**Kick-off: palletizing arm for hire**

A rental firm wants a collaborative robot arm on a lifting column that stacks cartons on pallets. Its customers hire one for a season, set it up beside their packers without a fence, and return it dented. We plan 300 a year.

**Work**
- Carry 12 kg at the tool face, gripper included, at 1300 mm reach.
- Cartons weigh up to 8 kg, are 200 to 300 mm high and at least 250 x 300 mm on top. The gripper may not overhang them. Infeed conveyors slope by up to 10°.
- Fill a 1200 x 800 mm pallet to 1.8 m above the floor; its long side lies 250 mm from the column's axis.
- Place five cartons a minute, each within 5 mm.
- Lift by at least 750 mm, so that a taught layer can be repeated higher up.
- A wrist camera finds the pallet at set-up.

**Safety**
- Contact forces to ISO/TS 15066.
- The arm and column stay up when power fails. Helpers can free a trapped person without power.

**Limits**
- Column without arm: at most 1.0 m tall when down, on a foot of at most 350 x 350 mm. Floors take M8 anchors.
- Arm at most 40 kg, everything together 90 kg.
- Arm IP54; column and gripper IP40.
- Tool face to ISO 9409-1-50-4-M6.
- Our control box gives 48 V and 24 V DC. The arm may draw 300 W on average.
- The rental firm's fitter swaps a damaged joint at the customer's, with hand tools, in two hours.

**Cost and shop**
- Factory cost: 15 000 euros at most.
- We are machine builders with lathes, three-axis mills and two fitters. No single tool may cost over 10 000 euros.

The designer's answer:

**What the pallet asks of the arm**

1. **Six axes.** A four-axis palletizer keeps its tool level and can't meet a conveyor that slopes by 10°. Six axes can. The two long links measure 636.1 and 557.9 mm. With the tool pointing down, the wrist adds 106 mm, which makes 1300 mm.

2. **A moving shoulder.** The farthest carton's centre lies 925 mm across and 450 mm along, 1029 mm from J1. The tool runs 156 mm beside J1, so at that distance the wrist can stand at most 772 mm above or below the shoulder. The cups hang 296 mm under the wrist.
   - To swing a 300 mm carton over a 1.8 m stack with 50 mm to spare, the shoulder must stand at 1674 mm or more.
   - To place a 200 mm carton on a 150 mm pallet, it must stand at 1418 mm or less.
   - No fixed height does both. Ours moves from 1055 to 1925 mm.

3. **Three column stages.** Plates, drive and guide overlap take 455 mm of the closed height. A two-stage column 1000 mm tall would therefore lift 545 mm, short of 750. Three stages give 2 x 435 = 870 mm from 890 mm closed.

**Joints that a fitter can swap**

4. **Three sizes of one module.** Each joint has a strain wave reducer, a frameless motor, a brake, encoders and a drive board round a hollow centre. J1 and J2 share a size, J3 has its own, and J4 to J6 share the smallest. Six different joints would double the patterns and moulds. One size throughout would put some 10 kg more of gear and motor at the wrist: 10 x 9.81 x 1.2 m = 120 N m more on J2.

5. **Torque.**

| | Asked at full reach | Continuous | Peak |
|---|---|---|---|
| J2 | 153 N m for 12 kg at 1.3 m, about 280 with the arm's weight | 281 N m | 353 N m |
| J3 | 78 N m for 12 kg at 0.664 m, about 120 with the forearm | 140 N m | 157 N m |
| J4 | 17 N m for 12 kg at 148 mm, about 20 with the wrist, 28 on a 10° slope | 32 N m | 54 N m |

   The totals are estimates until the links are weighed. Turned outward, the gripper's centre lies 42 mm beyond the tool axis and adds 5 N m, which would take J2 just over its continuous rating, so at full reach the control must keep the gripper turned inward, for 280 - 5 = 275 N m; that isn't in the model yet. J2's motor gives 3.6 x 121 x 0.65 = 283 N m, so motor and reducer reach their limits together. A larger reducer would widen and weigh down both large joints, and the farthest carton needs only 1029 mm, but the brief asks for 12 kg at 1300, so this stays open: if the weighed links take J2 over 281 N m, they must get lighter or J2 a larger reducer and motor.

6. **Radial couplings.** Each output is a spigot in a collar, clocked by a 4 mm pin and held by radial screws. Bolts along the axis would need a wider flange or access from inside. These screws are reached by pulling off a rubber band. The forearm's root is as slim as the wrist but carries the elbow's moment, so it gets fourteen M4 where the wrist has ten M3.

7. **Pin brakes.** At J2 a brake must hold 280 / 121 = 2.3 N m on the motor shaft. A friction brake of only 2 N m takes 11 W and would add its 29 mm to the joint's length. Here a spring drops a pin into a four-tooth ratchet, and a 2 W coil holds it out. The ratchet slips between linings at 2 x 0.35 x 300 N x 0.022 m = 4.6 N m, about 560 N m at J2. With the cap off, a helper can pull the pin by its knob.

**Links that take knocks cheaply**

8. **Sand castings in A356.** Housings, base, upper arm and elbow bend are hollow and curved. Die-casting tools exceed the tooling limit, and milling from solid costs too many hours at 300 arms a year. Castings ask for draft and for machined seats that three-axis mills can reach. The straight forearm is drawn 6061 tube with two turned spigots, pinned and bonded.

9. **Walls.** If J2's brake slips, the upper arm's 105 x 4 mm tube sees 560 N m x 52.5 mm / 1.62 x 10⁶ mm⁴ = 18 MPa. The forearm sees about 22 MPa at its bored seats, or at most 66 beside a pin hole. A356-T6 yields at about 165 MPa, 6061-T6 at 240. The walls follow from casting and stiffness, not strength.

**A column that can't drop**

10. **Telescopic ball screw.** It moves both stages alike from one motor. The arm rises twice as fast as the middle stage, so its weight counts twice in the screw's torque, which is that of about 1.2 kN. A sliding screw at 30% efficiency would ask 1.1 N m of the 0.9 N m motor through the 3:1 belt; the ball screw asks about 0.35. The pads' friction comes on top. A ball screw runs back, so it has its own 2 N m brake against 1.2 kN x 5 mm / 2π = 0.95 N m before friction. It holds with the belt broken. The arm's joints can't free a person whom the column itself has caught, so the screw ends below in an 8 mm hexagon. A helper pulls the column's two plugs, takes off the belt hatch, holds it up on its short leads and winds the arm up with a ratchet ring spanner, 10 mm a turn in about seven strokes. The servo's 1 N m brake counts three times through the belt, so with the screw's brake and the load he needs 2 + 3 x 1 + 0.95 = 6 N m before friction, or 50 N at 120 mm. The spanner, and the 2.5 mm key that opens hatch and caps, are kept at the control box.

11. **Extruded tubes on acetal pads.** Profile rails would need long machined seats. The 32 pads are faced after moulding to leave 0.08 mm of play a side. At full height the upper tube's pads stand 165 mm apart, so 280 N m puts 0.85 kN on each of two pads. If J2's brake slips with the arm upright, the arm also pushes the shoulder sideways with an estimated 0.5 kN, and a pad sees about 3 kN. That is 8 MPa on its face; the 4.5 mm tube wall under it has still to be worked out.

**Holding a carton from above**

12. **Suction.** Jaws need room between cartons that stand side by side. Sixteen cups give 16 x 24 = 384 N against 78 N of carton. They span 138 x 186 mm, so the smallest carton covers them all. Without power only the pump's non-return valve keeps the vacuum; if tests show that cartons drop too soon, it needs a reserve. A quick changer lets the hirer take the gripper off.

13. **Cables.** Harness sections with plugs run from board to board through the hollow joints. On average 300 W / 48 V = 6.3 A flows, over three contacts each way. The tool sockets give 1.5 A and the pump needs 1.9, so the gripper has its own cable outside the arm under four straps.

**Making**
- Castings: base, housings, upper arm, elbow bend, gripper body.
- Turned: output flanges (7075), rotor shafts (42CrMo4), spigots, tool body and tool flange (6061).
- Laser-cut: foot and stage plates (S235), gripper lid, manifold plate, ratchets.
- Moulded: PC-ABS caps, EPDM gaskets, NBR bands, acetal pads.
- Bought: reducers, motors, bearings, brakes, ball screw, camera, changer, pump, cups.

**Assembly and service**
1. Build the ball screw, inner tubes and deck; stand them on the foot; lower the outer tube over them. Run the column down before the deck is tightened, so that the nut centres the screw.
2. Build each joint: stator, reducer with rotor shaft, clutch, bearing, motor plate, output flange, motor encoder, board and output encoder.
3. Bolt the base down and work outward, plugging each harness in turn. Fit caps, bands and gripper last.
4. To swap a joint, take off its cap and its neighbours', unplug the harnesses and cut their ties, pull the bands and undo its couplings. One plug of each harness is fitted after threading, and must come off before the wires can be drawn out.

**Check**

| Target | Verdict |
|---|---|
| 1300 mm reach | Met |
| 12 kg | To be tested; J2 is estimated at 280 of 281 N m, or 275 with the gripper, which the control must keep turned inward at full reach, and has only its peak torque for acceleration |
| 8 kg cartons, no overhang, 10° slope | Met on size and cup force; gripper 190 x 267 mm with silencer |
| Pallet to 1.8 m | Met with the shoulder at its top: J2's barrel swings over the pallet's edge and clears the stack by 1925 - 74 - 1800 = 51 mm; 2.0 m is within reach at the far corner, but would stand in the barrel's way at this edge |
| Five a minute | To be tested with nobody near, when two 140° swings take 2.3 of 12 s at full speed; doubtful with someone near, as a chest's 280 N allow at most 2.16 x 280 / 1040 = 0.58 m/s at 1029 mm, where the swings take 8.7 s |
| Within 5 mm | To be tested; pad play alone gives 2.2 mm in height at full height and reach, and by twist up to (0.08 / 52 + 0.08 / 45) x 1029 = 3.4 mm sideways at the farthest carton; if too much of it shows, the pads must be faced closer |
| 750 mm lift | Met: 870 between the stops, 854 between the end switches |
| Camera at set-up | To be tested, gripper off; with it on, the gripper fills the view |
| ISO/TS 15066 | Missed at full speed: at 1029 mm the 12 kg swing at 2.16 m/s and, as 9.2 kg against a 40 kg body, hit a chest of 25 N/mm with 2.16 x √(9.2 x 25 000) = 1040 N, and harder with the arm's own mass, where 280 N are allowed, only 140 N if he is clamped, and no blow to the head; slower, to be tested; force is judged from motor current, as torque sensors in six joints cost too much |
| Stays up, release by hand | To be tested, also for the time that taking off a cap or the hatch costs; J2 can sink 0.74°, 17 mm at full reach, before its pin meets a tooth; the column is wound up by hand with 6 N m before friction |
| Column 1.0 m, foot 350 mm, M8 anchors | Met: 900 mm over the dowels, 315 mm, twelve anchor holes; the floor must be checked for (560 + 500 x 1.925) / (3 x 0.28) = 1.8 kN an anchor when J2's brake slips |
| 40 kg and 90 kg | To be weighed; estimates 32.8 and 78.8 kg |
| IP54, IP40 | To be tested |
| Tool face | Met: four M6 on 50 mm, 31.5 mm pilot, 6 mm dowel hole |
| 48 V and 24 V supply | Met on voltage; the box's makers must confirm 31 A peaks for the arm and 7 A for the column at 48 V, and 5 A at 24 V |
| 300 W | To be tested |
| Joint swap in two hours | To be tested; refitting the harness plugs takes the most care |
| 15 000 euros | Not costed; shared modules, sand castings and the absence of torque sensors serve it, the safety scanners count against it |
| 10 000 euros a tool | Not costed; sand casting in place of die casting serves it |

Weak spots: the outside gripper cable can snag, so its loops need a guard. A slipping J2 brake loads its reducer beyond the 459 N m allowed for ordinary stops; unless its maker allows 560 N m for single shocks, the clutch needs a softer spring. A hirer who hangs 12 kg under the 4 kg gripper overloads J2 at full reach.

**Fast swings beside packers, and loads that nobody weighs**

Safety scanners must slow the arm when someone comes near, and stop it before it can reach his head, also behind the pallet, where the stack hides him from the column; their places and the safe speed have to be worked out, and they add cost. Packers must work outside the scanners' field, or the arm may fall short of five cartons a minute. The control must weigh each load at the pick and refuse more than 8 kg; whether the motor currents show an overload through the reducers' friction has to be tested. None of this is in the model that follows, and all of it holds up its release.

design.py (build123d, millimetres) builds the pieces and their assembly, and ends with product, the parts list, where each made piece names the folder of its shop programs. Its other words: bodies: what moves as one, the first standing still; joins: how the copies of a body hold; joints: a tree, each at 0 in the pose drawn; stops: copies that meet at the end of a range; couples: gears, screws, belts and cables; order: each copy with the way it comes from, and how far; show: about six seconds of the product at work; stands: false if it is held, hung or bolted down; mounted: what a wall, door or bench holds; yearly: how many are made in a year; spec: the ratings, loads, sizes and flows of such a product; drives: what moves each axis; tools: tool points with their payload; harnesses: wires and cables with their ends, holds and runs, cut to length. Part 1 of 4:

FILE: design.py
"""Palletizer: a six-axis collaborative arm (1300 mm, 12 kg) with wrist camera and vacuum gripper, on a three-stage lifting column."""

from dataclasses import dataclass, replace
from functools import cache
from math import asin, cos, degrees, pi, radians, sin, sqrt, tan

from build123d import *


# Links
SHOULDER_HEIGHT = 165.2
UPPER_ARM = 636.1
FOREARM = 557.9
UPPER_ARM_OFFSET = 181
FOREARM_OFFSET = 50.3
WRIST_OFFSET = 106
FLANGE_OFFSET = 113.2

POSE = (-35, 19.3, 98, -27.3, 90, 43)
RANGES = (270, 180, 166, 180, 180, 270)
SPEEDS = (120, 120, 180, 180, 180, 180)
STAGE_TRAVEL = 435
STAGE_OUT = 154

# Fits and standards
PLAY, SPIGOT_PLAY = 0.04, 0.12  # of a pilot in its bore, and of a spigot in its collar
PRESS = 0.02  # of a bearing or dowel in its seat
JOURNAL_PRESS, TUBE_PRESS = 0.01, 0.03  # of a thin bearing on its k5 journal, and of a cable tube in its seat
SLIDE = 0.02  # of an encoder's hub on its seat, of a floating bearing in its bore, and of a dowel across its slot
DOWEL_FLOAT = 0.5  # the second dowel of a pair has this much room each way along its slot
BAND_STRETCH = 0.8  # by which a band's radius is moulded small
BOND = 0.06  # of a bonded round seat
EDGE = 0.5  # lead-in
JOINT_GAP = 0.5
PITCH = {2.5: 0.45, 3: 0.5, 4: 0.7, 5: 0.8, 6: 1, 8: 1.25, 10: 1.5}
CLEAR = {2.5: 2.9, 3: 3.4, 4: 4.5, 5: 5.5, 6: 6.6, 8: 9, 10: 11}
HEAD = {2.5: 4.5, 3: 5.5, 4: 7, 5: 8.5, 6: 10, 8: 13, 10: 16}
G18, G18_PITCH = 9.73, 0.907  # ISO 228 G1/8

# What all joints share
HOUSING_WALL = 4
KEY_D, KEY_LENGTH, KEY_PROUD = 4, 8, 3
REDUCER_SCREWS, ROTOR_SCREWS = 12, 6
SEAL_WIDTH, SEAL_GRIP, SEAL_LIP = 3, 0.1, 0.3  # and by how much its rim and its lip press
AIR_GAP = 0.6
GEAR_EFFICIENCY = 0.65
RATCHET_TEETH, SPRING_BITE, LINING, FLAT_PLAY = 4, 0.2, 0.8, 0.1
CIRCLIP, CIRCLIP_GROOVE = (3, 1), (0.5, 1.1)  # its section, and the groove's depth and width
WAVE_WASHER, BEARING_LIP = (0.3, 1.6, 1), 1  # sheet, free and fitted height
BRAKE_ANGLE, LEAD_ANGLE = 105, -105
BRAKE_PIN, BRAKE_STROKE = 4, 3
SOLENOID_D, SOLENOID_LENGTH, SOLENOID_LEADS = 12, 18, 5.2
PLUNGER, PLUNGER_TAIL, RELEASE_KNOB = (6, 4, 14), 2.5, (7, 3, 2)  # diameter, lower and upper end; the knob's diameter, height and finger gap when braked
PLATE_FLANGE, PLATE_SPIGOT, LEAD_SLOT = 3, 2, 10
BOARD = 1.6
ENCODER_DISC, ENCODER_LIP, ENCODER_GAP = 6, 1.5, 1.3  # the gap to the board leaves 0.4 of air over the reading chip
ENCODER_FLOAT = 0.4  # between the rotor shaft's end and the lip of its disc, so that the disc can be set
ENCODER_SCREW, ENCODER_SCREW_ANGLE = (3, 4), 160
TRACK_SPACING = 3.6  # between an encoder's master and nonius track
TUBE_STOP, MOUTH_BUSH = 2.5, (0.7, 5, 1.6)  # the shoulder under the cable tube; wall, length and lip radius of the bush in its mouth
TIE_MOUNT, TIE_MOUNT_FLOOR, TIE_MOUNT_AT = (13, 8, 5.5), 2.5, (25.5, -30)  # radius and angle on the small output flange
HEAT_BLOCK, HEAT_SCREWS = (15, 44, 8), (-14, 14)
BRIDGE, BRIDGE_BORE, BRIDGE_WALL = 3, 6.5, 1.1
CAP_WALL, CAP_DRAFT, CAP_DISH, CAP_STEP, CAP_NOTCH = 2.5, 1.5, 1, (2.5, 1.8), 7.5
SKIRT, CAP_RIB, DRAFT = 1.8, (1.2, 4, 4), tan(radians(0.6))  # a rib's thickness, depth and reach into the housing
GASKET_WALL, GASKET_FOOT, GASKET_SQUEEZE = 1.8, 2, 0.5


@dataclass(frozen=True)
class Size:
    """One of the three joint modules. Its axis is z, with the output at -z and the cap at +z; its neck points to +x at z = 0."""

    name: str
    joints: tuple
    radius: float
    mouth: float  # z of the housing's open end
    neck_radius: float
    neck: float  # x at which the collar begins
    ring: float  # widths of the bright ring and of the band beside it
    band: float
    spigot: float  # radius and length of what enters the collar
    spigot_length: float
    seam: tuple  # z of the gasket's lower edge at the back, the side and over the neck
    rim: tuple  # the same of its upper edge
    top: float
    crown: float  # radius of the cap's edge
    post_angles: tuple
    rib_angles: tuple
    standoff: float
    post: float
    headroom: float  # over the cable bridge
    screws: int  # in a coupling: number, thread and length, and distance from the collar's end
    coupling_screw: tuple
    margin: float
    screw: float  # at the reducer's faces: thread, and the two lengths
    reducer_screw: float
    output_screw: float
    flange: float  # thickness of the output flange
    gear: int
    ratio: int
    gear_d: float
    gear_flange: float
    gear_pcd: float
    gear_body: float
    gear_depth: float
    gear_front: float
    output_d: float
    output_pcd: float
    input_d: float
    input_length: float
    input_pcd: float
    input_bore: float
    input_screw: tuple
    stator: tuple  # outside, inside, stack, end winding, bare rim
    rotor_bore: float
    bearing: tuple  # bore, outside, width
    waves: tuple  # of the washer that preloads it, and its newtons as fitted
    clutch: tuple  # diameter of the slip clutch's seat, and across its flats
    ratchet: float
    spring: tuple  # outside, sheet, free and fitted height, newtons as fitted
    brake_radius: float
    tube: tuple  # outside, wall
    encoder: tuple  # outside of both discs, pole pairs of the master track, and the width of a pole
    heat: float  # x of the heat block under the bridges; the wrist needs none
    sockets: tuple  # x, y on the drive board: tube side, neck side, motor, brake
    coax: tuple  # the same of the pair for the camera's line
    grams: tuple  # reducer, stator, rotor
    motor_torque: float  # without end, and the phase current for it
    amps: float
    average: float  # the reducer's limit on average, and at start and stop
    limit: float
    peak: float  # what the controller allows

    turns = property(lambda s: s.ratio + 1)  # of the motor to one of the joint: the ring gear is the output
    rated = property(lambda s: min(s.average, int(s.motor_torque * s.turns * GEAR_EFFICIENCY)))
    collar = property(lambda s: s.ring + s.band)
    collar_radius = property(lambda s: s.neck_radius - 1.5)
    collar_end = property(lambda s: s.neck + s.collar)
    chamber = property(lambda s: s.spigot - 2.5)
    mouth_radius = property(lambda s: s.gear_d / 2 + 0.5)
    flange_end = property(lambda s: s.mouth - JOINT_GAP - s.spigot_length)
    output = property(lambda s: s.flange_end + s.flange)
    seat = property(lambda s: s.output + s.gear_front)
    gear_end = property(lambda s: s.seat + s.gear_depth)
    input_end = property(lambda s: s.gear_end + s.input_length)
    stack_low = property(lambda s: s.gear_end + 2 + s.stator[3])
    stack_top = property(lambda s: s.stack_low + s.stator[2])
    shoulder_radius = property(lambda s: s.stator[0] / 2 - s.stator[4] + 1)
    ratchet_low = property(lambda s: s.stack_top + s.stator[3] + 1)
    ratchet_top = property(lambda s: s.ratchet_low + s.ratchet)
    hub_top = property(lambda s: s.ratchet_low - LINING - s.spring[3])
    plate_low = property(lambda s: s.ratchet_top + 3.5)
    deck = property(lambda s: s.plate_low + PLATE_SPIGOT)
    plate_top = property(lambda s: s.deck + PLATE_FLANGE)
    bearing_top = property(lambda s: s.plate_low + s.bearing[2])
    wave_washer = property(lambda s: ((s.bearing[0] + s.bearing[1]) / 2 + 0.5, s.bearing[1] - 0.5))
    boss_top = property(lambda s: s.bearing_top + WAVE_WASHER[2] + BEARING_LIP)
    board = property(lambda s: s.plate_top + s.standoff)
    shaft_top = property(lambda s: s.board - ENCODER_GAP - ENCODER_LIP - ENCODER_FLOAT)
    board_radius = property(lambda s: s.radius - HOUSING_WALL - 1)
    board_flat = property(lambda s: s.shoulder_radius + (3 if len(s.post_angles) > 3 else -2))
    tube_top = property(lambda s: s.board + BOARD + ENCODER_GAP + ENCODER_DISC)
    post_radius = property(lambda s: s.radius - 9)
    post_top = property(lambda s: s.board + BOARD + s.post)
    posts = property(lambda s: [polar(s.post_radius, a) for a in s.post_angles])
    lead_radius = property(lambda s: s.stator[0] / 2 - s.stator[4] - round(s.screw / 3))
    board_hole = property(lambda s: s.tube[0] / 2 + 0.5)
    chip_radius = property(lambda s: s.encoder[1] * s.encoder[2] / pi - TRACK_SPACING / 2)
    bridge_top = property(lambda s: s.top - CAP_DISH - CAP_WALL - s.headroom)
    brake = property(lambda s: polar(s.brake_radius, BRAKE_ANGLE))


LARGE = Size(
    "Large", (1, 2), radius=74, mouth=-80, neck_radius=72.5, neck=82, ring=6.5, band=12,
    seam=(25, 62, 82), rim=(50, 71, 85), top=97, crown=9, post_angles=(45, 135, 225, 315),
    spigot=65, spigot_length=15, screws=18, coupling_screw=(4, 16), margin=7.5,
    standoff=12, post=45, headroom=14, screw=5, reducer_screw=20, output_screw=12, flange=11,
    gear=32, ratio=120, gear_d=142, gear_flange=11, gear_pcd=132, gear_body=115, gear_depth=32.5, gear_front=25,
    output_d=97, output_pcd=72, input_d=54, input_length=7, input_pcd=45, input_bore=36, input_screw=(4, 12),
    stator=(100, 75, 25, 6, 2.5), rotor_bore=62, bearing=(35, 47, 7), waves=(6, 60), clutch=(38, 35.5), ratchet=3, brake_radius=38,
    rib_angles=(25, 112, 248, 335), spring=(50, 0.6, 1.8, 1.2, 300), encoder=(56, 64, 1.28), heat=-43,
    tube=(28, 2), sockets=((16, 38), (20, -36), (-56, 0), (-26, 46)), coax=(40, 0), grams=(3480, 620, 270), motor_torque=3.6, amps=18, average=281, limit=459, peak=353)
MEDIUM = Size(
    "Medium", (3,), radius=58, mouth=-62, neck_radius=55.5, neck=63, ring=3.5, band=10,
    seam=(34, 58, 70), rim=(50, 64, 73), top=88, crown=7, post_angles=(45, 135, 225, 315),
    spigot=49, spigot_length=12, screws=18, coupling_screw=(3, 12), margin=6.5,
    standoff=12, post=30, headroom=10, screw=4, reducer_screw=16, output_screw=10, flange=9,
    gear=25, ratio=100, gear_d=110, gear_flange=9, gear_pcd=102, gear_body=90, gear_depth=27.5, gear_front=21,
    output_d=76, output_pcd=57, input_d=42, input_length=6, input_pcd=35.5, input_bore=29, input_screw=(3, 10),
    stator=(85, 63, 23, 5.5, 2.5), rotor_bore=51, bearing=(25, 37, 7), waves=(5, 65), clutch=(28, 26), ratchet=3, brake_radius=32,
    rib_angles=(25, 112, 248, 335), spring=(42, 0.6, 1.6, 1.2, 200), encoder=(35, 32, 1.5), heat=-34.5,
    tube=(18, 1.5), sockets=((14, 29), (15, -28), (-46, 0), (-22, 40)), coax=(33, 0), grams=(1640, 470, 190), motor_torque=2.2, amps=14, average=140, limit=204, peak=157)
SMALL = Size(
    "Small", (4, 5, 6), radius=44, mouth=-46, neck_radius=43, neck=48, ring=3, band=8.5,
    seam=(31, 45, 51), rim=(37, 48.5, 53.5), top=68, crown=6, post_angles=(60, 180, 300),
    spigot=38, spigot_length=10.5, screws=10, coupling_screw=(3, 10), margin=5,
    standoff=9, post=17, headroom=7.5, screw=3, reducer_screw=12, output_screw=8, flange=7,
    gear=17, ratio=100, gear_d=80, gear_flange=7, gear_pcd=74, gear_body=64, gear_depth=28.5, gear_front=20,
    output_d=54, output_pcd=40, input_d=32, input_length=7, input_pcd=25.5, input_bore=19, input_screw=(2.5, 10),
    stator=(60, 43, 10, 4.5, 2), rotor_bore=33, bearing=(20, 27, 4), waves=(4, 30), clutch=(22, 20.4), ratchet=2, brake_radius=22.5,
    rib_angles=(), spring=(35, 0.4, 1.15, 0.85, 70), encoder=(30, 32, 1.28), heat=0,
    tube=(15, 1), sockets=((9, 21), (9, -20), (-25.8, 0), (-20, 22)), coax=(22.4, 1), grams=(790, 138, 54), motor_torque=0.5, amps=5.5, average=39, limit=54, peak=54)
# The forearm's root is as slim as the wrist but carries the elbow's moment, so its coupling is longer and has more and larger screws.
ROOT = replace(SMALL, name="Root", joints=(), ring=0, band=14, spigot_length=13, screws=14, coupling_screw=(4, 10), margin=7)
SIZES = (LARGE, MEDIUM, SMALL)
COUPLED = (*SIZES, ROOT)
SIZE_OF = {j: s for s in SIZES for j in s.joints}

# Pins of the sockets
BUS = (*[("+48V", "red")] * 3, *[("GND", "black")] * 3, ("+24V", "orange"), ("GND", "blue"), ("CAN_H", "yellow"), ("CAN_L", "violet"))
VIDEO = ("VIDEO", "VIDEO_SCREEN")
DIGITAL_PORT, ANALOGUE_PORT = ("TOOL_24V", "DI0", "DI1", "DI2", "DO0", "DO1", "DO2", "GND"), ("TOOL_24V", "DI3", "DO3", "AI", "GND")
BUTTON_PORT, POD_PORT = ("KEY1", "GND", "KEY2", "GND", "KEY3", "GND"), ("+5V", "GND", "KEY4", "GND")
TOOL_LINK = (("+24V", "brown", 2), ("RS485_A", "white", 0.05), ("GND", "blue", 2), ("RS485_B", "black", 0.05))

# Base
BASE_RADIUS, BASE_FOOT, BASE_POCKET_FLOOR = 100, 18, 19
BASE_PCD = 178
BASE_POCKET, BASE_POCKET_FLARE = 13, 38  # radius at the bolt, and half the angle at which the pocket opens
BASE_POCKET_BLEND = 2.5
BASE_TOP = SHOULDER_HEIGHT + LARGE.mouth - JOINT_GAP
BASE_BOLTS = (45, 135, 225, 315)
BASE_DOWEL, BASE_DOWELS, BASE_DOWEL_RADIUS = (6, 20), (54, 234), 93
GLAND_Y, GLAND_Z, GLAND_BOSS = 101, 26, 17

# Tubes
UPPER_ARM_RADIUS, UPPER_ARM_WALL = 52.5, 4
SHOULDER_FLARE, ELBOW_FLARE = 235, 495  # where the flares meet the straight part
FOREARM_RADIUS, FOREARM_WALL, FOREARM_LAP = 43, 2.5, 25
FOREARM_SEAT, CLOCK_PIN, CLOCK_ANGLES = 81.6, (4, 6), {ROOT: 90, SMALL: 180}  # the bored seat of each spigot, and the pin that clocks it
BEND_RADIUS, BEND_WALL, BEND_NECK = 54, 4.5, 70
BEND_END = UPPER_ARM_OFFSET - FOREARM_OFFSET + MEDIUM.mouth - JOINT_GAP
FOREARM_FROM, FOREARM_TO = BEND_NECK + ROOT.collar, FOREARM - SMALL.collar_end
STRAP_WIDTH, STRAP, TOOL_CABLE = 25, 1.5, 6
UPPER_STRAPS, UPPER_STRAP_ANGLE = (264, 468), -22
FORE_STRAPS, FORE_STRAP_ANGLE = (183, 488), 62

# Tool end, from the crossing of J5 and J6
TOOL_RADIUS, TOOL_BORE, TOOL_LOW = 44.5, 33, -97
LIGHT_RING, LIGHT_RADIUS = 6, 42
LIGHT_WINDOW, LIGHT_SILL, WINDOW_CUT = 4, 1.7, (32, 47, 20)  # height of a window, and of the wall under it; diameter of its ends, and radius and half angle of their centres
TOOL_DISC, TOOL_PCD, TOOL_SCREWS = 5, 75, 4
TOOL_PILOT = (2.5, 2)  # wall and height
ISO_D, ISO_PCD, ISO_PILOT = 63, 50, 31.5  # ISO 9409-1-50-4-M6
TOOL_BOARD_Z, TOOL_BOARD_RADIUS, TOOL_BOARD_PCD = TOOL_LOW + 5, 31, 52
TOOL_SOCKETS = ((-16, 6, 90), (-9, -9, 0), (8, -11, 0), (1, 12, 0), (15, 2, 90))  # x, y and turn of bus, digital, analogue, buttons and pod
TOOL_COAX = (8.5, 1)  # the same of the pair for the camera's line
PORT_Z, PORT_SEAT = -66, 43
SOCKET_ANGLES = (-138, -96)
SOCKET_THREAD, BUTTON_THREAD = (10, 0.75), (8, 1)  # in the tool body
BUTTON_ANGLES = (80, 110, 140)
POD_TOP, POD_LOW, POD_WIDTH, POD_CORNER = -56, -172, 56, 14
POD_BACK, POD_SEAM, POD_FRONT, POD_EDGE = 50, 56, (104, 104, 99), 11  # the front is bowed: x at its top, middle and foot
POD_GROOVE, POD_GROOVE_Z = (8, 56, 0.6), -129  # width, length and depth
POD_NECK_D, POD_NECK_Z, POD_SEAT, POD_SCREW_Y = 28, -74.5, 41, 9.5
POD_POSTS, POD_POST = (-98, -120), 35
POD_GASKET, POD_GASKET_FITTED = 2, 1.4
CAMERA_SIZE, CAMERA_TOP, CAMERA_LOW, CAMERA_SCREWS = 32, -130, -166, (-140, -156)
WINDOW_D = 24
POD_BUTTON = (77, -77)

# Gripper, from the flange face
SPACER_D, SPACER_LENGTH = 66, 55
CHANGER_D, CHANGER_LENGTH = 71, 35
CHANGER_LUG, CHANGER_LUG_AT = (34, 20, 18), (49, -50)  # radius and angle of its middle
CHANGER_TURN = -22.5  # of the pattern under the spacer, which so clears the spacer's own screws
GRIPPER_OFFSET = 42
GRIPPER_SIZE, GRIPPER_CORNER, GRIPPER_SLOPE = (190, 264), 22, 12
LID = 6
GRIPPER_HEIGHT, GRIPPER_WALL, GRIPPER_FLOOR = 56, 4, 8
LID_SCREWS = [(x, y) for x in (-79, 79) for y in (-116, 116)]
LID_INLET = (-18, -88)
INLET_TAIL, INLET_HEIGHT = 11, 10
CUPS = [(36 * i, 52 * k) for i in (-1.5, -0.5, 0.5, 1.5) for k in (-1.5, -0.5, 0.5, 1.5)]
CUP_HEIGHT, CUP_ORIFICE = 31, 0.5
MANIFOLD_SIZE, MANIFOLD_WINDOW, MANIFOLD, MANIFOLD_GASKET = (146, 200), (120, 174), 4, 3
MANIFOLD_SCREWS = [(x, y) for x in (-66.5, 66.5) for y in (-72, 0, 72)] + [(x, y) for x in (-30, 30) for y in (-93.5, 93.5)]
MANIFOLD_SLEEVE = (4.3, 6, 2.5)  # bore, outside and length of the sleeves that the screws clamp
MANIFOLD_TOP = GRIPPER_FLOOR + MANIFOLD_SLEEVE[2] + MANIFOLD
PUMP_AT, PUMP_FEET = (-34, 52), (-25, 25)
VALVE_AT, SENSOR_AT = (44, -8), (-44, -8)
GRIPPER_BOARD_AT, GRIPPER_BOARD_SIZE = (0, -32), (60, 56)
GRIPPER_BOARD_HOLES = [(x, y) for x in (-25, 25) for y in (-23, 23)]
GRIPPER_SOCKETS = ((-10, -22, 0), (12, 22, 0), (24, 6, 90), (-24, 6, 90))  # x, y and turn of link, pump, valve and sensor
SILENCER_Z = 40

# Column
TUBE_WIDTHS, TUBE_BEVELS = (163, 146, 129), (6.5, 15, 15)
TUBE_WALL, TUBE_GROOVE = 4.5, 13
TUBE_PORTS, TUBE_SCREWS, TUBE_CORNERS = (72, 61.5, 51), (8, 5, 8), (93.6, 81.6, 63.5)
FOOT, FOOT_SIZE, FOOT_ANCHOR = 15, 315, 140
LOWER_TOP, FRAME = 824, 4
CLOSED_HEIGHT = 890
TOP_PLATE, TOP_SIZE, TOP_BEVEL = 25, 202, 48
MOUNT = CLOSED_HEIGHT + 2 * STAGE_OUT
STAGE_PLATE, STAGE_FLOAT, STAGE_ACCESS = 8, 1, 14  # the upper plate's screws have this much room each way, and pass holes of this size in the middle plate
STAGE_DOWEL, STAGE_DOWEL_OFFSET = (4, 16), 8  # from a corner screw of the middle tube, along its bevel
STAGE_LOW = 140  # of the middle tube when it is down
TUBE_LOW = (FOOT, STAGE_LOW + STAGE_OUT, STAGE_LOW + 50 + 2 * STAGE_OUT)
TUBE_TOP = (LOWER_TOP, LOWER_TOP + FRAME + STAGE_OUT, MOUNT - TOP_PLATE)
PAD_D, PEG_D = 25, 9
PAD_PLAY = 0.08  # between a pad and the tube that slides on it
PAD = (TUBE_WIDTHS[0] - TUBE_WIDTHS[1]) / 2 - TUBE_WALL - PAD_PLAY  # pads are faced in steps of 0.05 and chosen to suit the tubes as extruded; all are drawn alike
PEG_GRIP = 0.08  # with grease it holds a pad only until the tubes are together
PAD_SPREAD, PAD_INSET = (41, 34), 19
ACCESSORY_Y, ACCESSORY_Z = -63, (30, 69, 108)
DECK_LOW, DECK, DECK_SIZE = 66, 24, (148, 128)
DECK_TOP = DECK_LOW + DECK
DECK_POSTS, POST_D, POST_PILOT = [(x, y) for x in (-67, 67) for y in (-45, 45)], 13, (10, 5)
DECK_FLOAT, DECK_SCREW_SEAT = 1.2, 8  # the deck's screws have this much room each way in the foot
SPINDLE_X, MOTOR_X, LEAD = -29.5, 30, 5
MOTOR_SLIDE = (-3, 1)  # to fit and to tighten the belt
SLIDE_ANGLE, SLIDE_LENGTH, SLIDE_SCREWS = (100, 50, 5), 58, (-15, 15)
SPINDLE_BEARING, SPINDLE_END, LOCK_NUT = (12, 32, 10), 10, 8
HAND_HEX = (8, 8)  # across flats, and length, of the screw's lower end; it passes the pulley's bore and leaves room for a ring spanner under it
BEARING_LOW = DECK_TOP - 2 * SPINDLE_BEARING[2]
PULLEY_KEY, BRAKE_KEY = (3, 20, 1.8, 1.4), (4, 12, 2.5, 1.8)  # DIN 6885: width, length, depth in shaft and hub
BRAKE_D, BRAKE_LENGTH, BRAKE_PCD, BRAKE_HUB = 56, 29, 49, (18, 16)
MOTOR_D, MOTOR_LENGTH, MOTOR_PCD, MOTOR_LEAD, MOTOR_LEAD_HOLE = 54, 150, 42, 21, 11
NUT_PCD, NUT_FLANGE = 49, 57
PULLEY_D, SPINDLE_TEETH, BELT_Z, BELT_WIDTH = (75.2, 24.32), 48, 35, 15
RUN_OUT, SWITCH_GAP, SWITCH_BODY = 4, 2.5, 24  # from where the middle plate trips an end switch to the stop, and from its edge to the switch
SWITCH_NOSE = (TUBE_WIDTHS[0] - TUBE_WIDTHS[1]) / 2 - SWITCH_GAP
SWITCH_Z = (STAGE_LOW - STAGE_PLATE + RUN_OUT, STAGE_LOW + STAGE_TRAVEL - RUN_OUT)
COLUMN_SOCKETS, COLUMN_SOCKET_Z, SOCKET_TAIL = (34, -24), 40, 15
HATCH, HATCH_SIZE, HATCH_OPENING, HATCH_CORNER = 4, (142, 82), (104, 76), 12  # to the belt and the motor's slide
HATCH_Z, HATCH_SCREWS = FOOT + 42, [(x, y) for x in (-63, 63) for y in (-30, 30)]

# The lift motor's pulley, HTD 5M
TIMING_PULLEY_TEETH = 16  # teeth
TIMING_PULLEY_OD = 24.32  # diameter over the teeth
TIMING_PULLEY_DEPTH = 2.16  # groove depth
TIMING_PULLEY_TOP = 3.25  # groove width at the mouth
TIMING_PULLEY_BOT = 3.05  # groove width at the bottom
TIMING_PULLEY_ROUND = 1.48  # groove corner radius
TIMING_PULLEY_FACE = 17  # width between the flanges
TIMING_PULLEY_FD = 28  # flange diameter
TIMING_PULLEY_FT = 1.5  # flange thickness
TIMING_PULLEY_HUB = 17  # hub diameter
TIMING_PULLEY_HUBL = 8  # hub length
TIMING_PULLEY_L = 28.0  # length overall
TIMING_PULLEY_BORE = 8  # bore, H8
TIMING_PULLEY_KEYW = 0  # keyway width, 0 if none
TIMING_PULLEY_KEYH = 0  # keyway depth in the hub, 0 if none
TIMING_PULLEY_SCREW = 4  # set screw thread
TIMING_PULLEY_SCREWL = 4  # set screw length
TIMING_PULLEY_SOCKET = 2  # hexagon key across flats


def polar(r, angle):
    return r * cos(radians(angle)), r * sin(radians(angle))


def circle_of(pcd, count, start=0):
    return [polar(pcd / 2, start + k * 360 / count) for k in range(count)]


def square_of(half):
    return [(x, y) for x in (-half, half) for y in (-half, half)]


def frame(origin, z, x=None):
    return Location(Plane(origin, x_dir=x, z_dir=z))


UP, DOWN = (0, 0, 1), (0, 0, -1)
ON = (Align.CENTER, Align.CENTER, Align.MIN)
FLIP = Rot(180, 0, 0)

# Where links and joint modules stand
BASE = Pos(0, 0, MOUNT)
SHOULDER = BASE * Rot(0, 0, POSE[0]) * Pos(0, 0, SHOULDER_HEIGHT)
ARM = SHOULDER * Rot(0, -POSE[1], 0) * Pos(0, UPPER_ARM_OFFSET, 0)
FORE = ARM * Pos(0, FOREARM_OFFSET - UPPER_ARM_OFFSET, UPPER_ARM) * Rot(0, -POSE[2], 0)
WRIST = FORE * Pos(0, WRIST_OFFSET, FOREARM) * Rot(0, -POSE[3], 0)
MODULE = {
    1: SHOULDER * frame((0, 0, 0), UP, (0, 1, 0)),
    2: ARM * frame((0, 0, 0), (0, 1, 0), UP),
    3: ARM * frame((0, 0, UPPER_ARM), (0, 1, 0), DOWN),
    4: FORE * frame((0, 0, FOREARM), (0, -1, 0), DOWN),
    5: WRIST * frame((0, 0, 0), DOWN, (0, -1, 0)),
    6: WRIST * Rot(0, 0, POSE[4]) * frame((0, 0, WRIST_OFFSET), (0, -1, 0), DOWN),
}
TOOL = MODULE[6] * Rot(0, 0, POSE[5])
FLANGE = TOOL * Pos(0, 0, -FLANGE_OFFSET)
GRIPPER = FLANGE * Pos(GRIPPER_OFFSET, 0, -SPACER_LENGTH - CHANGER_LENGTH - LID - GRIPPER_HEIGHT)


# Features that many pieces share

@dataclass(frozen=True)
class Bore:
    """A hole from its mouth inward. kind: drilled, reamed or flat (a seat with a flat floor)."""

    at: tuple
    along: tuple
    d: float
    depth: float
    kind: str = "drilled"
    sink: float = 0
    tap: float = 0
    pitch: float = 0
    thread: float = 0
    through: bool = False


def clearance(at, along, m, depth, sunk=False):
    return Bore(tuple(at), tuple(along), CLEAR[m], depth, sink=round(2.24 * m, 2) * sunk, through=True)


def tapped(at, along, m, thread, pitch=None, through=False):
    pitch = pitch or PITCH[m]
    return Bore(tuple(at), tuple(along), round((m - pitch) * 20) / 20, thread + (0 if through else 2 * pitch), tap=m, pitch=pitch, thread=thread, through=through)


def seat(at, along, d, depth):
    return Bore(tuple(at), tuple(along), d, depth, "flat")


def drills(holes):
    """The solids that the holes take away."""
    solids = []
    for h in holes:
        r = h.d / 2
        steps = [(h.tap / 2, -0.2), (h.tap / 2, h.thread), (r, h.thread)] if h.tap else [(h.sink / 2 + 0.2, -0.2), (r, h.sink / 2 - r)] if h.sink else [(r, -0.2)]
        points = [(0, -0.2), *steps[:2], (0, h.depth)] if h.tap and h.through else [(0, -0.2), *steps, (r, h.depth), (0, h.depth)]
        solids.append(frame(h.at, h.along) * Solid.revolve(section(points), 360, Axis.Z))
    return solids


def dowel_slot(place, d):
    """Centres of the ends, and width, of the slot for a pair's second dowel. It points through the piece's axis at the first."""
    centre = Vector(*place)
    return *(centre + centre.normalized() * side * DOWEL_FLOAT for side in (-1, 1)), d + SLIDE


def long_hole(a, b, width, depth):
    with BuildPart() as hole:
        with BuildSketch():
            SlotCenterPoint((a + b) / 2, b, width)
        extrude(amount=depth)
    return hole.part


def section(profile):
    """Half the section of a round piece, from its corners (radius, z)."""
    return Face(Wire.make_polygon([(r, 0, z) for r, z in profile]))


def broken(profile, edge=EDGE):
    """A profile, given anticlockwise, with a chamfer on each outer corner; a third number gives a corner its own."""
    points = []
    for k, corner in enumerate(profile):
        a, b, c = (Vector(*p[:2]) for p in (profile[k - 1], corner, profile[(k + 1) % len(profile)]))
        size = corner[2] if len(corner) > 2 else edge
        if size and b.X and (b - a).cross(c - b).Z > 0:
            points += [b + (a - b).normalized() * size, b + (c - b).normalized() * size]
        else:
            points.append(b)
    return [(round(p.X, 3), round(p.Y, 3)) for p in points]


def sleeve(inner, outer, low, top):
    return [(inner, low), (outer, low), (outer, top), (inner, top)]


def turned(profile, holes=()):
    with BuildPart() as piece:
        revolve(section(profile), Axis.Z)
        if holes:
            add(drills(holes), mode=Mode.SUBTRACT)
    return piece.part


def radial(place, r, angle, z):
    """Mouth and way of a hole that points at the z axis of place."""
    mouth = (place * Pos(*polar(r, angle), z)).position
    return mouth, ((place * Pos(0, 0, z)).position - mouth).normalized()


# A coupling is a spigot in a collar, clocked by a key pin and held by radial screws. Its place lies on the collar's end face, z pointing out of the collar.

def coupling_angles(s):
    return [(k + 0.5) * 360 / s.screws for k in range(s.screws)]


def collar_holes(s, place):
    return [clearance(*radial(place, s.collar_radius, a, -s.margin), s.coupling_screw[0], s.collar_radius - s.spigot + 0.5, sunk=True) for a in coupling_angles(s)]


def spigot_holes(s, place, wall=None):
    m, length = s.coupling_screw
    thread = wall + 0.5 if wall else length - s.collar_radius + s.spigot + 1.5 * PITCH[m]
    return [*(tapped(*radial(place, s.spigot, a, -s.margin), m, thread, through=bool(wall)) for a in coupling_angles(s)),
            Bore(*map(tuple, radial(place, s.spigot, 0, -s.margin)), KEY_D - PRESS, wall + 0.5 if wall else KEY_LENGTH - KEY_PROUD + 1, "reamed", through=bool(wall))]


def collar_profile(s):
    return [(s.chamber, -s.collar), (s.collar_radius, -s.collar), (s.collar_radius, 0), (s.spigot + EDGE, 0), (s.spigot, -EDGE), (s.spigot, -s.spigot_length), (s.chamber, -s.spigot_length)]


def key_notch(s):
    with BuildPart() as notch:
        with BuildSketch(Plane.XY.offset(-s.margin - KEY_D / 2 - 0.3)):
            with Locations((s.spigot + 4, 0)):
                Rectangle(10, KEY_D + 0.1)
        extrude(amount=s.band)
    return notch.part


@cache
def collar(s):
    with BuildPart() as ring:
        revolve(section(collar_profile(s)), Axis.Z)
        add([key_notch(s), *drills(collar_holes(s, Location()))], mode=Mode.SUBTRACT)
    return ring.part


def neck_place(s):
    return frame((s.collar_end, 0, 0), (1, 0, 0), UP)


def output_place(s):
    return Pos(0, 0, s.mouth - JOINT_GAP)


BASE_PLACE = Pos(0, 0, BASE_TOP)
BEND_PLACES = frame((0, BEND_END, 0), (0, 1, 0), DOWN), Pos(0, 0, FOREARM_FROM)
ARM_PLACES = frame((0, 0, LARGE.collar_end), UP, (0, 1, 0)), frame((0, 0, UPPER_ARM - MEDIUM.collar_end), DOWN, (0, 1, 0))
# The collar that takes each joint's output, and the collars that take the tubes
COUPLING = {1: BASE * BASE_PLACE, 2: MODULE[1] * neck_place(LARGE), 3: FORE * BEND_PLACES[0], 4: MODULE[5] * neck_place(SMALL), 5: MODULE[6] * neck_place(SMALL), 6: TOOL * output_place(SMALL)}
TUBE_COUPLINGS = {LARGE: [ARM * ARM_PLACES[0]], MEDIUM: [ARM * ARM_PLACES[1]], SMALL: [MODULE[4] * neck_place(SMALL)], ROOT: [FORE * BEND_PLACES[1]]}
OUTPUT = {j: COUPLING[j] * output_place(SIZE_OF[j]).inverse() for j in MODULE}


# Joint modules: housing, gasket and cap

def neck_blend(s):
    """The neck, which grows out of the barrel in a blend that is tight in the crotch and broad on the flanks."""
    def point(turn, t):
        y, z = s.neck_radius * cos(turn), s.neck_radius * sin(turn)
        round_barrel = asin(y / s.radius) + (radians(86) - asin(s.neck_radius / s.radius)) * cos(turn)
        width = -s.mouth - s.neck_radius - 0.5 + 0.3 * s.radius * cos(turn) ** 2
        root = Vector(*polar(s.radius - 0.4, degrees(round_barrel)), z + width * sin(turn))
        return root * (1 - t) ** 2 + Vector(sqrt(s.radius ** 2 - y ** 2), y, z) * (2 * t * (1 - t)) + Vector(s.neck, y, z) * t ** 2

    rows = [Edge.make_spline([point(pi / 2 + k * pi / 24, t) for k in range(48)], periodic=True, parameters=list(range(49))) for t in (0, 0.25, 0.5, 0.75, 1)]
    inner = Edge.make_spline([(-5, *polar(s.radius / 2, 90 + k * 7.5)) for k in range(48)], periodic=True, parameters=list(range(49)))
    skin = [*Shell.make_loft([Wire(r) for r in rows]).faces(), *Shell.make_loft([Wire(inner), Wire(rows[0])], ruled=True).faces(), Face(Wire(inner)), Face(Wire(rows[-1]))]
    return Solid(Shell(skin)).fix()


def rise(s, heights, x):
    """Height of a seam, which sweeps up from the back of the barrel to the top of its neck."""
    back, side, front = heights
    return side + (front - back) / 2 * x / s.radius + ((front + back) / 2 - side) * (x / s.radius) ** 2


def above(s, heights, lift=0):
    """All that lies over a seam."""
    side, reach = heights[1] + lift, s.radius + 25
    with BuildPart() as room:
        with BuildSketch(Plane.XZ):
            with BuildLine():
                ends = [(x, rise(s, heights, x) + lift) for x in (-reach, reach)]
                Bezier(ends[0], (0, 2 * side - (ends[0][1] + ends[1][1]) / 2), ends[1])
                Polyline(ends[1], (reach, s.top + 30), (-reach, s.top + 30), ends[0])
            make_face()
        extrude(amount=reach, both=True)
    return room.part


@cache
def housing_skin(s):
    with BuildPart() as skin:
        with Locations(Location((0, 0, s.mouth), (0, 0, 180))):
            Cylinder(s.radius, s.top - s.mouth, align=ON)
        add(neck_blend(s))
    return skin.part


def housing_bores(s):
    """Radius and upper end of each bore, from the mouth: seal and flange, reducer, stator, shoulder."""
    return [(s.mouth_radius, s.seat), (s.gear_body / 2, s.gear_end + 1), (s.stator[0] / 2 + BOND / 2, s.stack_top), (s.shoulder_radius, s.deck)]


def neck_chamber(s, end):
    """The cable way from under the cap into the neck."""
    sill = s.seat + s.reducer_screw - s.gear_flange + 7
    with BuildPart() as room:
        with BuildSketch(Plane.XZ):
            Polygon((s.radius, -s.radius), (end, -s.radius), (end, s.radius), (s.shoulder_radius - 12, s.radius), (s.shoulder_radius + 4, s.deck + 4),
                    (s.shoulder_radius + 4, s.deck), (s.gear_body / 2 + 4, sill + 6), (s.radius, sill - 2), align=None)
        extrude(amount=s.radius, both=True)
        with Locations(Rot(0, 90, 0)):
            Cylinder(s.chamber, end, align=ON, mode=Mode.INTERSECT)
    return room.part


def housing_holes(s):
    """Threads of the reducer's screws, and of the standoffs."""
    return ([tapped((*p, s.seat), UP, s.screw, s.reducer_screw - s.gear_flange + 1.5) for p in circle_of(s.gear_pcd, REDUCER_SCREWS, 15)],
            [tapped((*p, s.deck), DOWN, 3, 6.5) for p in s.posts])


def make_housing(s):
    bores = housing_bores(s)
    inside = [(0, s.mouth)]
    for (r, top), low in zip(bores, [s.mouth, *(z for _, z in bores)]):
        inside += [(r, low), (r, top)] if top == s.deck else [(r + EDGE, low), (r, low + EDGE), (r, top)]
    inside += [(s.radius - HOUSING_WALL, s.deck), (s.radius - HOUSING_WALL, s.top), (0, s.top)]
    with BuildPart() as housing:
        add(housing_skin(s))
        add(above(s, s.seam), mode=Mode.SUBTRACT)
        revolve(Rot(0, 0, 180) * section(inside), Axis.Z, mode=Mode.SUBTRACT)
        add(neck_chamber(s, s.collar_end), mode=Mode.SUBTRACT)
        add(neck_place(s) * collar(s))
        add(drills(sum(housing_holes(s), [])), mode=Mode.SUBTRACT)
    return housing.part


def skirt_radius(s, z):
    return s.radius - GASKET_WALL + (z - s.seam[0]) * DRAFT


def cap_skirt(s):
    """The cap runs on down behind the gasket, and stands on the gasket's foot."""
    low, top = s.seam[0] - 5, s.rim[2] + 0.5
    return Rot(0, 0, 90) * turned([(0, low), (skirt_radius(s, low), low), (skirt_radius(s, top), top), (0, top)]) & above(s, s.seam, GASKET_FOOT)


def make_cap_gasket(s):
    """40 Shore A, drawn free: a band round the cap's skirt, and a foot under it that is squeezed by 20% all round."""
    with BuildPart() as gasket:
        revolve(section(sleeve(s.radius - HOUSING_WALL, s.radius, 0, s.top)), Axis.Z)
        add(above(s, s.seam, -GASKET_SQUEEZE), mode=Mode.INTERSECT)
        add(above(s, s.rim), mode=Mode.SUBTRACT)
        add(cap_skirt(s), mode=Mode.SUBTRACT)
    return gasket.part


def cap_dome(s, wall):
    """The cap's outside, or with a wall the room in it: a drafted barrel with a round edge, and a bevel down to a slightly crowned face."""
    low, top = s.seam[0] - 8, s.top - wall
    side = lambda z: s.radius - GASKET_WALL - SKIRT - (z - s.seam[0]) * DRAFT if wall else s.radius - (z - s.rim[0]) * tan(radians(CAP_DRAFT))
    dish = s.post_radius - CAP_NOTCH / 2 - 1
    with BuildPart() as dome:
        with BuildSketch(Plane.XZ) as half:
            with BuildLine():
                floor = TangentArc((0, top - CAP_DISH), (dish - CAP_STEP[0], top - CAP_STEP[1]), tangent=(1, 0))
                Polyline(floor @ 0, (0, low), (side(low), low), (side(top), top), (dish, top), floor @ 1)
            make_face()
            fillet(half.vertices().sort_by_distance((side(top), top, 0))[0], s.crown - wall)
        revolve(axis=Axis.Z)
    return dome.part


def cap_notches(s, wall):
    """The screws' notches in the cap's edge, or with a wall the bosses round them."""
    with BuildPart() as notches:
        with BuildSketch(Plane.XY.offset(s.post_top + CAP_WALL - wall)):
            with Locations(*[Rot(0, 0, a) * Pos(s.post_radius + 8, 0) for a in s.post_angles]):
                SlotCenterToCenter(16, CAP_NOTCH + 1.4 * wall)
        extrude(amount=16, taper=-2)
    return notches.part


def cap_holes(s):
    return [clearance((*p, s.post_top + CAP_WALL), DOWN, 3, CAP_WALL) for p in s.posts]


def cap_outside(s):
    return cap_dome(s, 0).cut(cap_notches(s, 0), *drills(cap_holes(s)))


def cap_room(s):
    return cap_dome(s, CAP_WALL) - cap_notches(s, CAP_WALL)


def cap_ribs(s):
    """They reach into the housing's bore, which so takes a knock on the cap."""
    (thick, depth, reach), r, top, ribs = CAP_RIB, s.radius - HOUSING_WALL - 0.2, s.top - CAP_WALL + 0.5, []
    for angle in s.rib_angles:
        seam = rise(s, s.seam, polar(r, angle)[0])
        low, step, root = seam - reach, seam + GASKET_FOOT + 1.5, thick / 2 + (top - seam + reach) * DRAFT
        with BuildPart() as rib:
            with BuildSketch(Plane.XZ):
                Polygon((r - depth, low), (r - 0.8, low), (r - 0.1, low + 1.5), (r, step), (r + 1, step), (r + 1, s.top - s.crown),
                        (r - 0.5, top - 1.3), (r - depth, top), (r - depth - 1, top), align=None)
            extrude(amount=2 * root, both=True)
            with BuildSketch(Plane.YZ):
                Polygon((-thick / 2, low - 1), (thick / 2, low - 1), (root, top + 1), (-root, top + 1), align=None)
            extrude(amount=s.radius, mode=Mode.INTERSECT)
        ribs.append(Rot(0, 0, angle) * rib.part)
    return ribs


def make_cap(s):
    with BuildPart() as cap:
        add(cap_outside(s))
        add(above(s, s.rim), mode=Mode.INTERSECT)
        add(cap_skirt(s))
        add([cap_room(s), *drills(cap_holes(s))], mode=Mode.SUBTRACT)
        for rib in cap_ribs(s):
            add(rib)
    return cap.part


def joint_ring_profile(s):
    return broken(sleeve(s.collar_radius + BOND / 2, s.neck_radius + 1, -s.collar, -s.band), 0.4)


def make_joint_ring(s):
    return turned(joint_ring_profile(s))


def band_profile(s, width):
    return sleeve(s.collar_radius - BAND_STRETCH, s.neck_radius + 0.5, -width, 0)


def make_joint_band(s):
    return turned(band_profile(s, s.band))


def make_tube_band(s):
    return turned(band_profile(s, s.collar))


# Joint modules: what the maker makes inside them

def output_recess(s):
    """Radius of the boss, z of the rim, and radius and floor of the two steps between them: round the reducer, and on its output."""
    return s.input_bore / 2 - 0.5, s.mouth + SEAL_WIDTH + 0.5, (s.gear_body / 2 + 0.6, s.output + 2.5), (s.output_d / 2, s.output)


def output_flange_profile(s, recessed=True):
    """Its boss stands up into the wave generator, and grips the cable tube for a diameter's length."""
    (boss, top, (wide, step), (pilot, floor)), outer, stop = output_recess(s), s.spigot - SPIGOT_PLAY / 2, s.flange_end + TUBE_STOP
    grip, bore, crest = (s.tube[0] - TUBE_PRESS) / 2, s.tube[0] / 2 - s.tube[1], stop + s.tube[0]
    inside = [(wide, top), (wide, step), (pilot, step), (pilot, floor), (boss, floor), (boss, crest), (grip, crest), (grip, stop), (bore, stop, 0)]
    return broken([(bore, s.flange_end, 2), (outer, s.flange_end), (outer, top), *(inside if recessed else [(boss, top), (boss, crest), (bore, crest, 0)])])


def output_flange_holes(s):
    places = circle_of(s.output_pcd, REDUCER_SCREWS, 15)
    return [*(clearance((*p, s.flange_end), UP, s.screw, s.flange) for p in places), *(seat((*p, s.flange_end), UP, HEAD[s.screw] + 1, s.screw + 0.5) for p in places),
            *([tapped((*polar(*TIE_MOUNT_AT), s.flange_end), UP, 3, 4.5)] if s is SMALL else [])]


def make_output_flange(s):
    return turned(output_flange_profile(s), output_flange_holes(s) + spigot_holes(s, output_place(s)))


def make_cable_tube(s):
    """Ground outside and pressed into the output flange. It stands free in the rotor shaft, with half a millimetre all round."""
    return turned(sleeve(s.tube[0] / 2 - s.tube[1], s.tube[0] / 2, s.flange_end + TUBE_STOP, s.tube_top))


def rotor_shaft_profile(s, stock=0.0):
    """Over the hub stand the clutch's seat, whose end is the bearing's shoulder, the k5 journal and the encoder's seat; stock lies on the last two."""
    bore, nose, hub, clutch = s.tube[0] / 2 + 0.5, s.input_bore / 2 - PLAY / 2, s.rotor_bore / 2 - BOND / 2, s.clutch[0] / 2
    journal, end = (s.bearing[0] + JOURNAL_PRESS) / 2 + stock, (s.bearing[0] - SLIDE) / 2 + stock
    return broken([(bore, s.input_end - 4), (nose, s.input_end - 4), (nose, s.input_end), (hub, s.input_end), (hub, s.stack_top + 2), (s.rotor_bore / 2 + 1.5, s.stack_top + 2),
                   (s.rotor_bore / 2 + 1.5, s.hub_top), (clutch, s.hub_top), (clutch, s.plate_low, 0.2), (journal, s.plate_low),
                   (journal, s.bearing_top, 0), (end, s.bearing_top + EDGE), (end, s.shaft_top), (bore, s.shaft_top)], 0.3)

def clutch_flats(s, play=0.0):
    """A flat faces each of the rotor's screws."""
    with BuildSketch() as flats:
        RegularPolygon((s.clutch[1] + play) / 2, ROTOR_SCREWS, major_radius=False, rotation=180 / ROTOR_SCREWS)
    return flats.sketch


def circlip_groove(s):
    """Radius, lower and upper flank. Over three times its depth of metal stands beyond it."""
    top = s.ratchet_top + LINING + CIRCLIP[1]
    return s.clutch[0] / 2 - CIRCLIP_GROOVE[0], top - CIRCLIP_GROOVE[1], top


def rotor_screw_seat(s):
    return s.input_end + s.input_screw[1] - 1.5 * s.input_screw[0] + 0.5


def rotor_shaft_holes(s):
    m, places = s.input_screw[0], circle_of(s.input_pcd, ROTOR_SCREWS)
    return [*(seat((*p, s.hub_top), DOWN, HEAD[m] + 0.5, s.hub_top - rotor_screw_seat(s)) for p in places),
            *(clearance((*p, s.input_end), UP, m, rotor_screw_seat(s) - s.input_end) for p in places)]


def make_rotor_shaft(s):
    r, low, top = circlip_groove(s)
    with BuildPart() as shaft:
        revolve(section(rotor_shaft_profile(s)), Axis.Z)
        revolve(section(sleeve(r, s.clutch[0] / 2 + 0.1, low, top)), Axis.Z, mode=Mode.SUBTRACT)
        with BuildSketch(Plane.XY.offset(s.hub_top)):
            Circle(s.clutch[0])
            add(clutch_flats(s), mode=Mode.SUBTRACT)
        extrude(amount=s.shaft_top - s.hub_top, mode=Mode.SUBTRACT)
        add(drills(rotor_shaft_holes(s)), mode=Mode.SUBTRACT)
    return shaft.part


def make_ratchet(s):
    """The brake's pin falls between its teeth. A disc spring grips it between two linings (friction 0.35) that the shaft's flats drive, so that it slips in a stop:
    at about 4.7, 2.5 and 0.7 N m by size, twice what the loaded arm asks of it."""
    root, tip = s.brake_radius - BRAKE_PIN / 2 - 1.5, s.brake_radius + 1
    with BuildPart() as ratchet:
        with BuildSketch():
            Circle(root)
            with PolarLocations(0, RATCHET_TEETH, BRAKE_ANGLE + 180 / RATCHET_TEETH):
                Polygon((root - 2, -5), (tip, -3), (tip, 3), (root - 2, 5), align=None)
            fillet([v for v in vertices() if abs(v.Y) > 0.01], 1)
            Circle(s.clutch[0] / 2 + 0.15, mode=Mode.SUBTRACT)
        extrude(amount=s.ratchet)
    return ratchet.part


def motor_plate_profile(s):
    """The bearing's outer ring floats in its bore, and the lip bears on the wave washer."""
    bore, lip, pilot, boss = (s.bearing[1] + SLIDE) / 2, s.wave_washer[0] / 2, s.shoulder_radius - PLAY / 2, s.bearing[1] / 2 + 2.5
    return broken([(bore, s.plate_low), (pilot, s.plate_low), (pilot, s.deck), (s.board_radius, s.deck, 0), (s.board_radius, s.plate_top, 0), (boss, s.plate_top), (boss, s.boss_top),
                   (lip, s.boss_top, 0), (lip, s.boss_top - BEARING_LIP, 0), (bore, s.boss_top - BEARING_LIP)], 0.4)


def motor_plate_holes(s):
    return [*(clearance((*p, s.plate_top), DOWN, 3, PLATE_FLANGE) for p in s.posts), tapped((*s.brake, s.plate_top), DOWN, 8, PLATE_FLANGE + PLATE_SPIGOT, 1, through=True),
            *(tapped((s.heat, y, s.plate_top), DOWN, 3, PLATE_FLANGE + PLATE_SPIGOT, through=True) for y in HEAT_SCREWS if s.heat)]


def plate_flat(s):
    return s.shoulder_radius + 2


def cable_ways(s, flat):
    """What a motor plate or drive board leaves free: a flat toward the neck, and a slot for the motor's leads."""
    with BuildSketch() as ways:
        with Locations((flat + 20, 0)):
            Rectangle(40, 2 * s.radius)
        with Locations(Rot(0, 0, LEAD_ANGLE) * Pos(s.lead_radius + 20, 0)):
            SlotCenterToCenter(40, LEAD_SLOT)
    return ways.sketch


def make_motor_plate(s):
    with BuildPart() as plate:
        revolve(section(motor_plate_profile(s)), Axis.Z)
        extrude(cable_ways(s, plate_flat(s)), amount=s.top, mode=Mode.SUBTRACT)
        add(drills(motor_plate_holes(s)), mode=Mode.SUBTRACT)
    return plate.part


def make_drive_board(s):
    """It lifts out over the solenoid once the output's encoder disc is off."""
    with BuildPart() as board:
        with BuildSketch():
            Circle(s.board_radius)
            Circle(s.board_hole, mode=Mode.SUBTRACT)
            add(cable_ways(s, s.board_flat), mode=Mode.SUBTRACT)
            with Locations(s.brake):
                Circle(SOLENOID_D / 2 + 1, mode=Mode.SUBTRACT)
            with Locations(*s.posts):
                Circle(1.6, mode=Mode.SUBTRACT)
        extrude(amount=BOARD)
    return board.part


def heat_block_holes():
    return [clearance((0, y, HEAT_BLOCK[2]), DOWN, 3, HEAT_BLOCK[2], sunk=True) for y in HEAT_SCREWS]


def make_heat_block():
    """With its gap pad it leads the bridges' loss, 4 W at 18 A, to motor plate and housing at about 5 K/W."""
    with BuildPart() as block:
        Box(*HEAT_BLOCK, align=ON)
        add(drills(heat_block_holes()), mode=Mode.SUBTRACT)
    return block.part


def bridge_leg(s):
    """The profile of a leg, and of its bore."""
    low, bar, r = s.board + BOARD, s.bridge_top - BRIDGE, BRIDGE_BORE / 2
    wide = r + BRIDGE_WALL + (bar - low) * DRAFT
    return ([(0, low), (r + BRIDGE_WALL, low), (wide, bar), (wide - 0.1, s.post_top), (0, s.post_top)],
            [(0, low), (r, low), (r + (s.post_top - low) * DRAFT, s.post_top), (0, s.post_top)])


def make_cable_bridge(s):
    """It slips over the two posts beside the neck, and the cap holds it down. The harnesses are tied to it, so that no twist reaches their plugs."""
    (x, y), width, (leg, bore) = s.posts[0], s.screw + 1, bridge_leg(s)
    with BuildPart() as bridge:
        with BuildSketch(Plane.XY.offset(s.bridge_top - BRIDGE)):
            with Locations((x, 0)):
                Rectangle(width, 2 * y)
            with Locations((x / 2, s.sockets[0][1] / 2)):
                SlotOverall(x + 2, width)
        extrude(amount=BRIDGE)
        with Locations(s.posts[0], s.posts[-1]):
            add(turned(leg))
            add(turned(bore), mode=Mode.SUBTRACT)
    return bridge.part


# Joint modules: what is bought

def make_reducer(s):
    """Flexspline side and outer race of the crossed roller bearing."""
    body, bore, front = s.gear_body / 2 - PLAY / 2, s.input_bore / 2 + 3.4, s.output + 3
    return turned(broken([(s.output_d / 2 + 0.05, front, 0), (body, front), (body, s.seat - s.gear_flange), (s.gear_d / 2, s.seat - s.gear_flange, 0), (s.gear_d / 2, s.seat), (body, s.seat),
                          (body, s.gear_end), (bore, s.gear_end, 0), (bore, s.seat - 2, 0), (s.output_d / 2 + 0.05, s.seat - 2)]),
                  [clearance((*p, s.seat), DOWN, s.screw, s.gear_flange) for p in circle_of(s.gear_pcd, REDUCER_SCREWS, 15)])


def reducer_output_holes(s):
    return [tapped((*p, s.output), UP, s.screw, 2 * s.screw, through=True) for p in circle_of(s.output_pcd, REDUCER_SCREWS, 15)]


def make_reducer_output(s):
    """Ring gear and inner race of the crossed roller bearing."""
    return turned(broken(sleeve(s.input_bore / 2 + 3.4, s.output_d / 2 - PLAY / 2, s.output, s.seat - 2.1)), reducer_output_holes(s))


def wave_generator_holes(s):
    return [tapped((*p, s.input_end), DOWN, s.input_screw[0], 1.5 * s.input_screw[0] + 0.3, through=True) for p in circle_of(s.input_pcd, ROTOR_SCREWS)]


def make_wave_generator(s):
    bore, shaft = s.input_bore / 2, s.input_bore / 2 + 3.35
    return turned(broken([(bore, s.output + 1), (shaft, s.output + 1), (shaft, s.gear_end + 0.1), (s.input_d / 2, s.gear_end + 0.1), (s.input_d / 2, s.input_end), (bore, s.input_end)], 0.3), wave_generator_holes(s))


def make_seal(s):
    """Its lip runs on the output flange."""
    low, top, lip, rim = s.mouth, s.mouth + SEAL_WIDTH, s.spigot - SPIGOT_PLAY / 2 - SEAL_LIP, s.mouth_radius + SEAL_GRIP
    return turned([(lip + 0.8, low), (rim, low), (rim, top), (rim - 1, top), (rim - 1, low + 1), (lip + 1.4, low + 1), (lip + 0.8, top - 0.4), (lip, top - 0.4), (lip, top - 1.2)])


def make_stator(s):
    outer, inner, _, winding, rim = s.stator
    a, b = inner / 2 + 1, outer / 2 - rim
    return turned(broken([(inner / 2, s.stack_low, 0), (a, s.stack_low), (a, s.stack_low - winding), (b, s.stack_low - winding), (b, s.stack_low), (outer / 2, s.stack_low, 0),
                          (outer / 2, s.stack_top, 0), (b, s.stack_top), (b, s.stack_top + winding), (a, s.stack_top + winding), (a, s.stack_top), (inner / 2, s.stack_top, 0)], 1))


def make_rotor(s):
    return turned(broken(sleeve(s.rotor_bore / 2, s.stator[1] / 2 - AIR_GAP, s.stack_low - 2, s.stack_top + 2), 0.3))


def make_bearing_ring(sizes, outer, inner_share=0.5):
    bore, outside, width = sizes
    middle = (bore + (outside - bore) * inner_share) / 2
    return turned(broken(sleeve(middle + 0.02, outside / 2, 0, width) if outer else sleeve(bore / 2, middle - 0.02, 0, width), 0.3))


def make_rear_bearing_ring(s, outer):
    """The inner ring carries the row of balls, which lies in the outer ring's groove."""
    bore, outside, width = s.bearing
    with BuildPart() as ring:
        add(make_bearing_ring(s.bearing, outer))
        with Locations((0, 0, width / 2)):
            Torus((bore + outside) / 4, (outside - bore) / 8 + PLAY * outer, mode=Mode.SUBTRACT if outer else Mode.ADD)
    return ring.part


def make_ratchet_spring(s):
    """A disc spring on the shaft's hub, drawn near its fitted height: its rim presses washers and ratchet against the circlip."""
    outside, sheet, _, fitted, _ = s.spring
    inner, low, top = s.clutch[0] / 2 + 0.2, s.hub_top, s.hub_top + fitted + SPRING_BITE
    return turned([(inner, low), (outside / 2, top - sheet), (outside / 2, top), (inner, low + sheet)])


def make_wave_washer(s):
    """Drawn near its fitted height: its crests press on the motor plate's lip, and it preloads the rear bearing against the reducer's."""
    sheet, _, fitted = WAVE_WASHER
    swing = (fitted + SPRING_BITE - sheet) / 2
    rims = [Edge.make_spline([(*polar(d / 2, a), s.bearing_top + swing * (1 - cos(radians(s.waves[0] * a)))) for a in range(0, 360, 3)], periodic=True) for d in s.wave_washer]
    with BuildPart() as washer:
        add(Solid.extrude(Face.make_surface_from_curves(*rims), (0, 0, sheet)))
    return washer.part


def make_circlip(s):
    """Of flat wire, with no lugs to unbalance the rotor."""
    r, _, top = circlip_groove(s)
    with BuildPart() as clip:
        with BuildSketch(Plane.XY.offset(top)):
            Circle(r + CIRCLIP[0])
            Circle(r, mode=Mode.SUBTRACT)
            with Locations((r, 0)):
                Rectangle(8, 3, mode=Mode.SUBTRACT)
        extrude(amount=-CIRCLIP[1])
    return clip.part


def make_lining(s):
    """Its steel back is keyed to the shaft by the six flats, and its lining faces the ratchet."""
    with BuildPart() as washer:
        with BuildSketch():
            Circle(s.spring[0] / 2 + 0.5)
            add(clutch_flats(s, FLAT_PLAY), mode=Mode.SUBTRACT)
        extrude(amount=LINING)
    return washer.part


def encoder_sizes(s, output):
    """Radius of the seat, z of the coded face, and the way in which the hub stands from it."""
    return (s.tube[0] / 2, s.board + BOARD + ENCODER_GAP, 1) if output else ((s.bearing[0] - SLIDE) / 2, s.board - ENCODER_GAP, -1)


def encoder_hole(s, output):
    r, face, side = encoder_sizes(s, output)
    return tapped(*radial(Location(), s.encoder[0] / 2, ENCODER_SCREW_ANGLE, face + side * (ENCODER_DISC + ENCODER_LIP) / 2), ENCODER_SCREW[0], s.encoder[0] / 2 - r + 0.5, through=True)


def make_encoder(s, output):
    """A steel hub with a set screw; the face toward the board bears two tracks of fine poles, whose field is gone 2 mm off.
    The motor's is clamped against a gauge that lies on the standoffs, and that on J1 to J3 allows for the board's bow over the gap pad.
    The output's is clamped on a 0.4 mm shim laid on its reading chip, once the cap posts hold the board down."""
    (r, face, side), outer = encoder_sizes(s, output), s.encoder[0] / 2
    bore, back = r + SLIDE / 2, face + side * ENCODER_DISC
    lip = [(bore, face)] if output else [(bore, face - ENCODER_LIP), (s.board_hole, face - ENCODER_LIP), (s.board_hole, face)]
    return turned([(outer, face), (outer, back), (bore, back), *lip], [encoder_hole(s, output)])


def encoder_screw_place(s, output):
    return outward(encoder_sizes(s, output)[0] + ENCODER_SCREW[1], ENCODER_SCREW_ANGLE, encoder_hole(s, output).at[2])


def make_cable_bush(hole, mouth=0):
    """It is pushed into a hole, and its round lip covers the hole's edge."""
    (wall, length, lip), r = MOUTH_BUSH, hole / 2 + 0.04
    with BuildPart() as bush:
        with BuildSketch(Plane.XZ):
            with BuildLine():
                crest = CenterArc((r - wall + lip, mouth), lip, 0, 180)
                Polyline(crest @ 1, (r - wall, mouth - length), (r - 0.3, mouth - length), (r, mouth - length + 1), (r, mouth), crest @ 0)
            make_face()
        revolve(axis=Axis.Z)
    return bush.part


def make_mouth_bush(s):
    return make_cable_bush(s.tube[0] - 2 * s.tube[1], s.tube_top)


def make_gap_pad():
    """Drawn squeezed; the gate drivers sink into it."""
    with BuildPart() as pad:
        Box(*HEAT_BLOCK[:2], LARGE.standoff - HEAT_BLOCK[2], align=ON)
    return pad.part
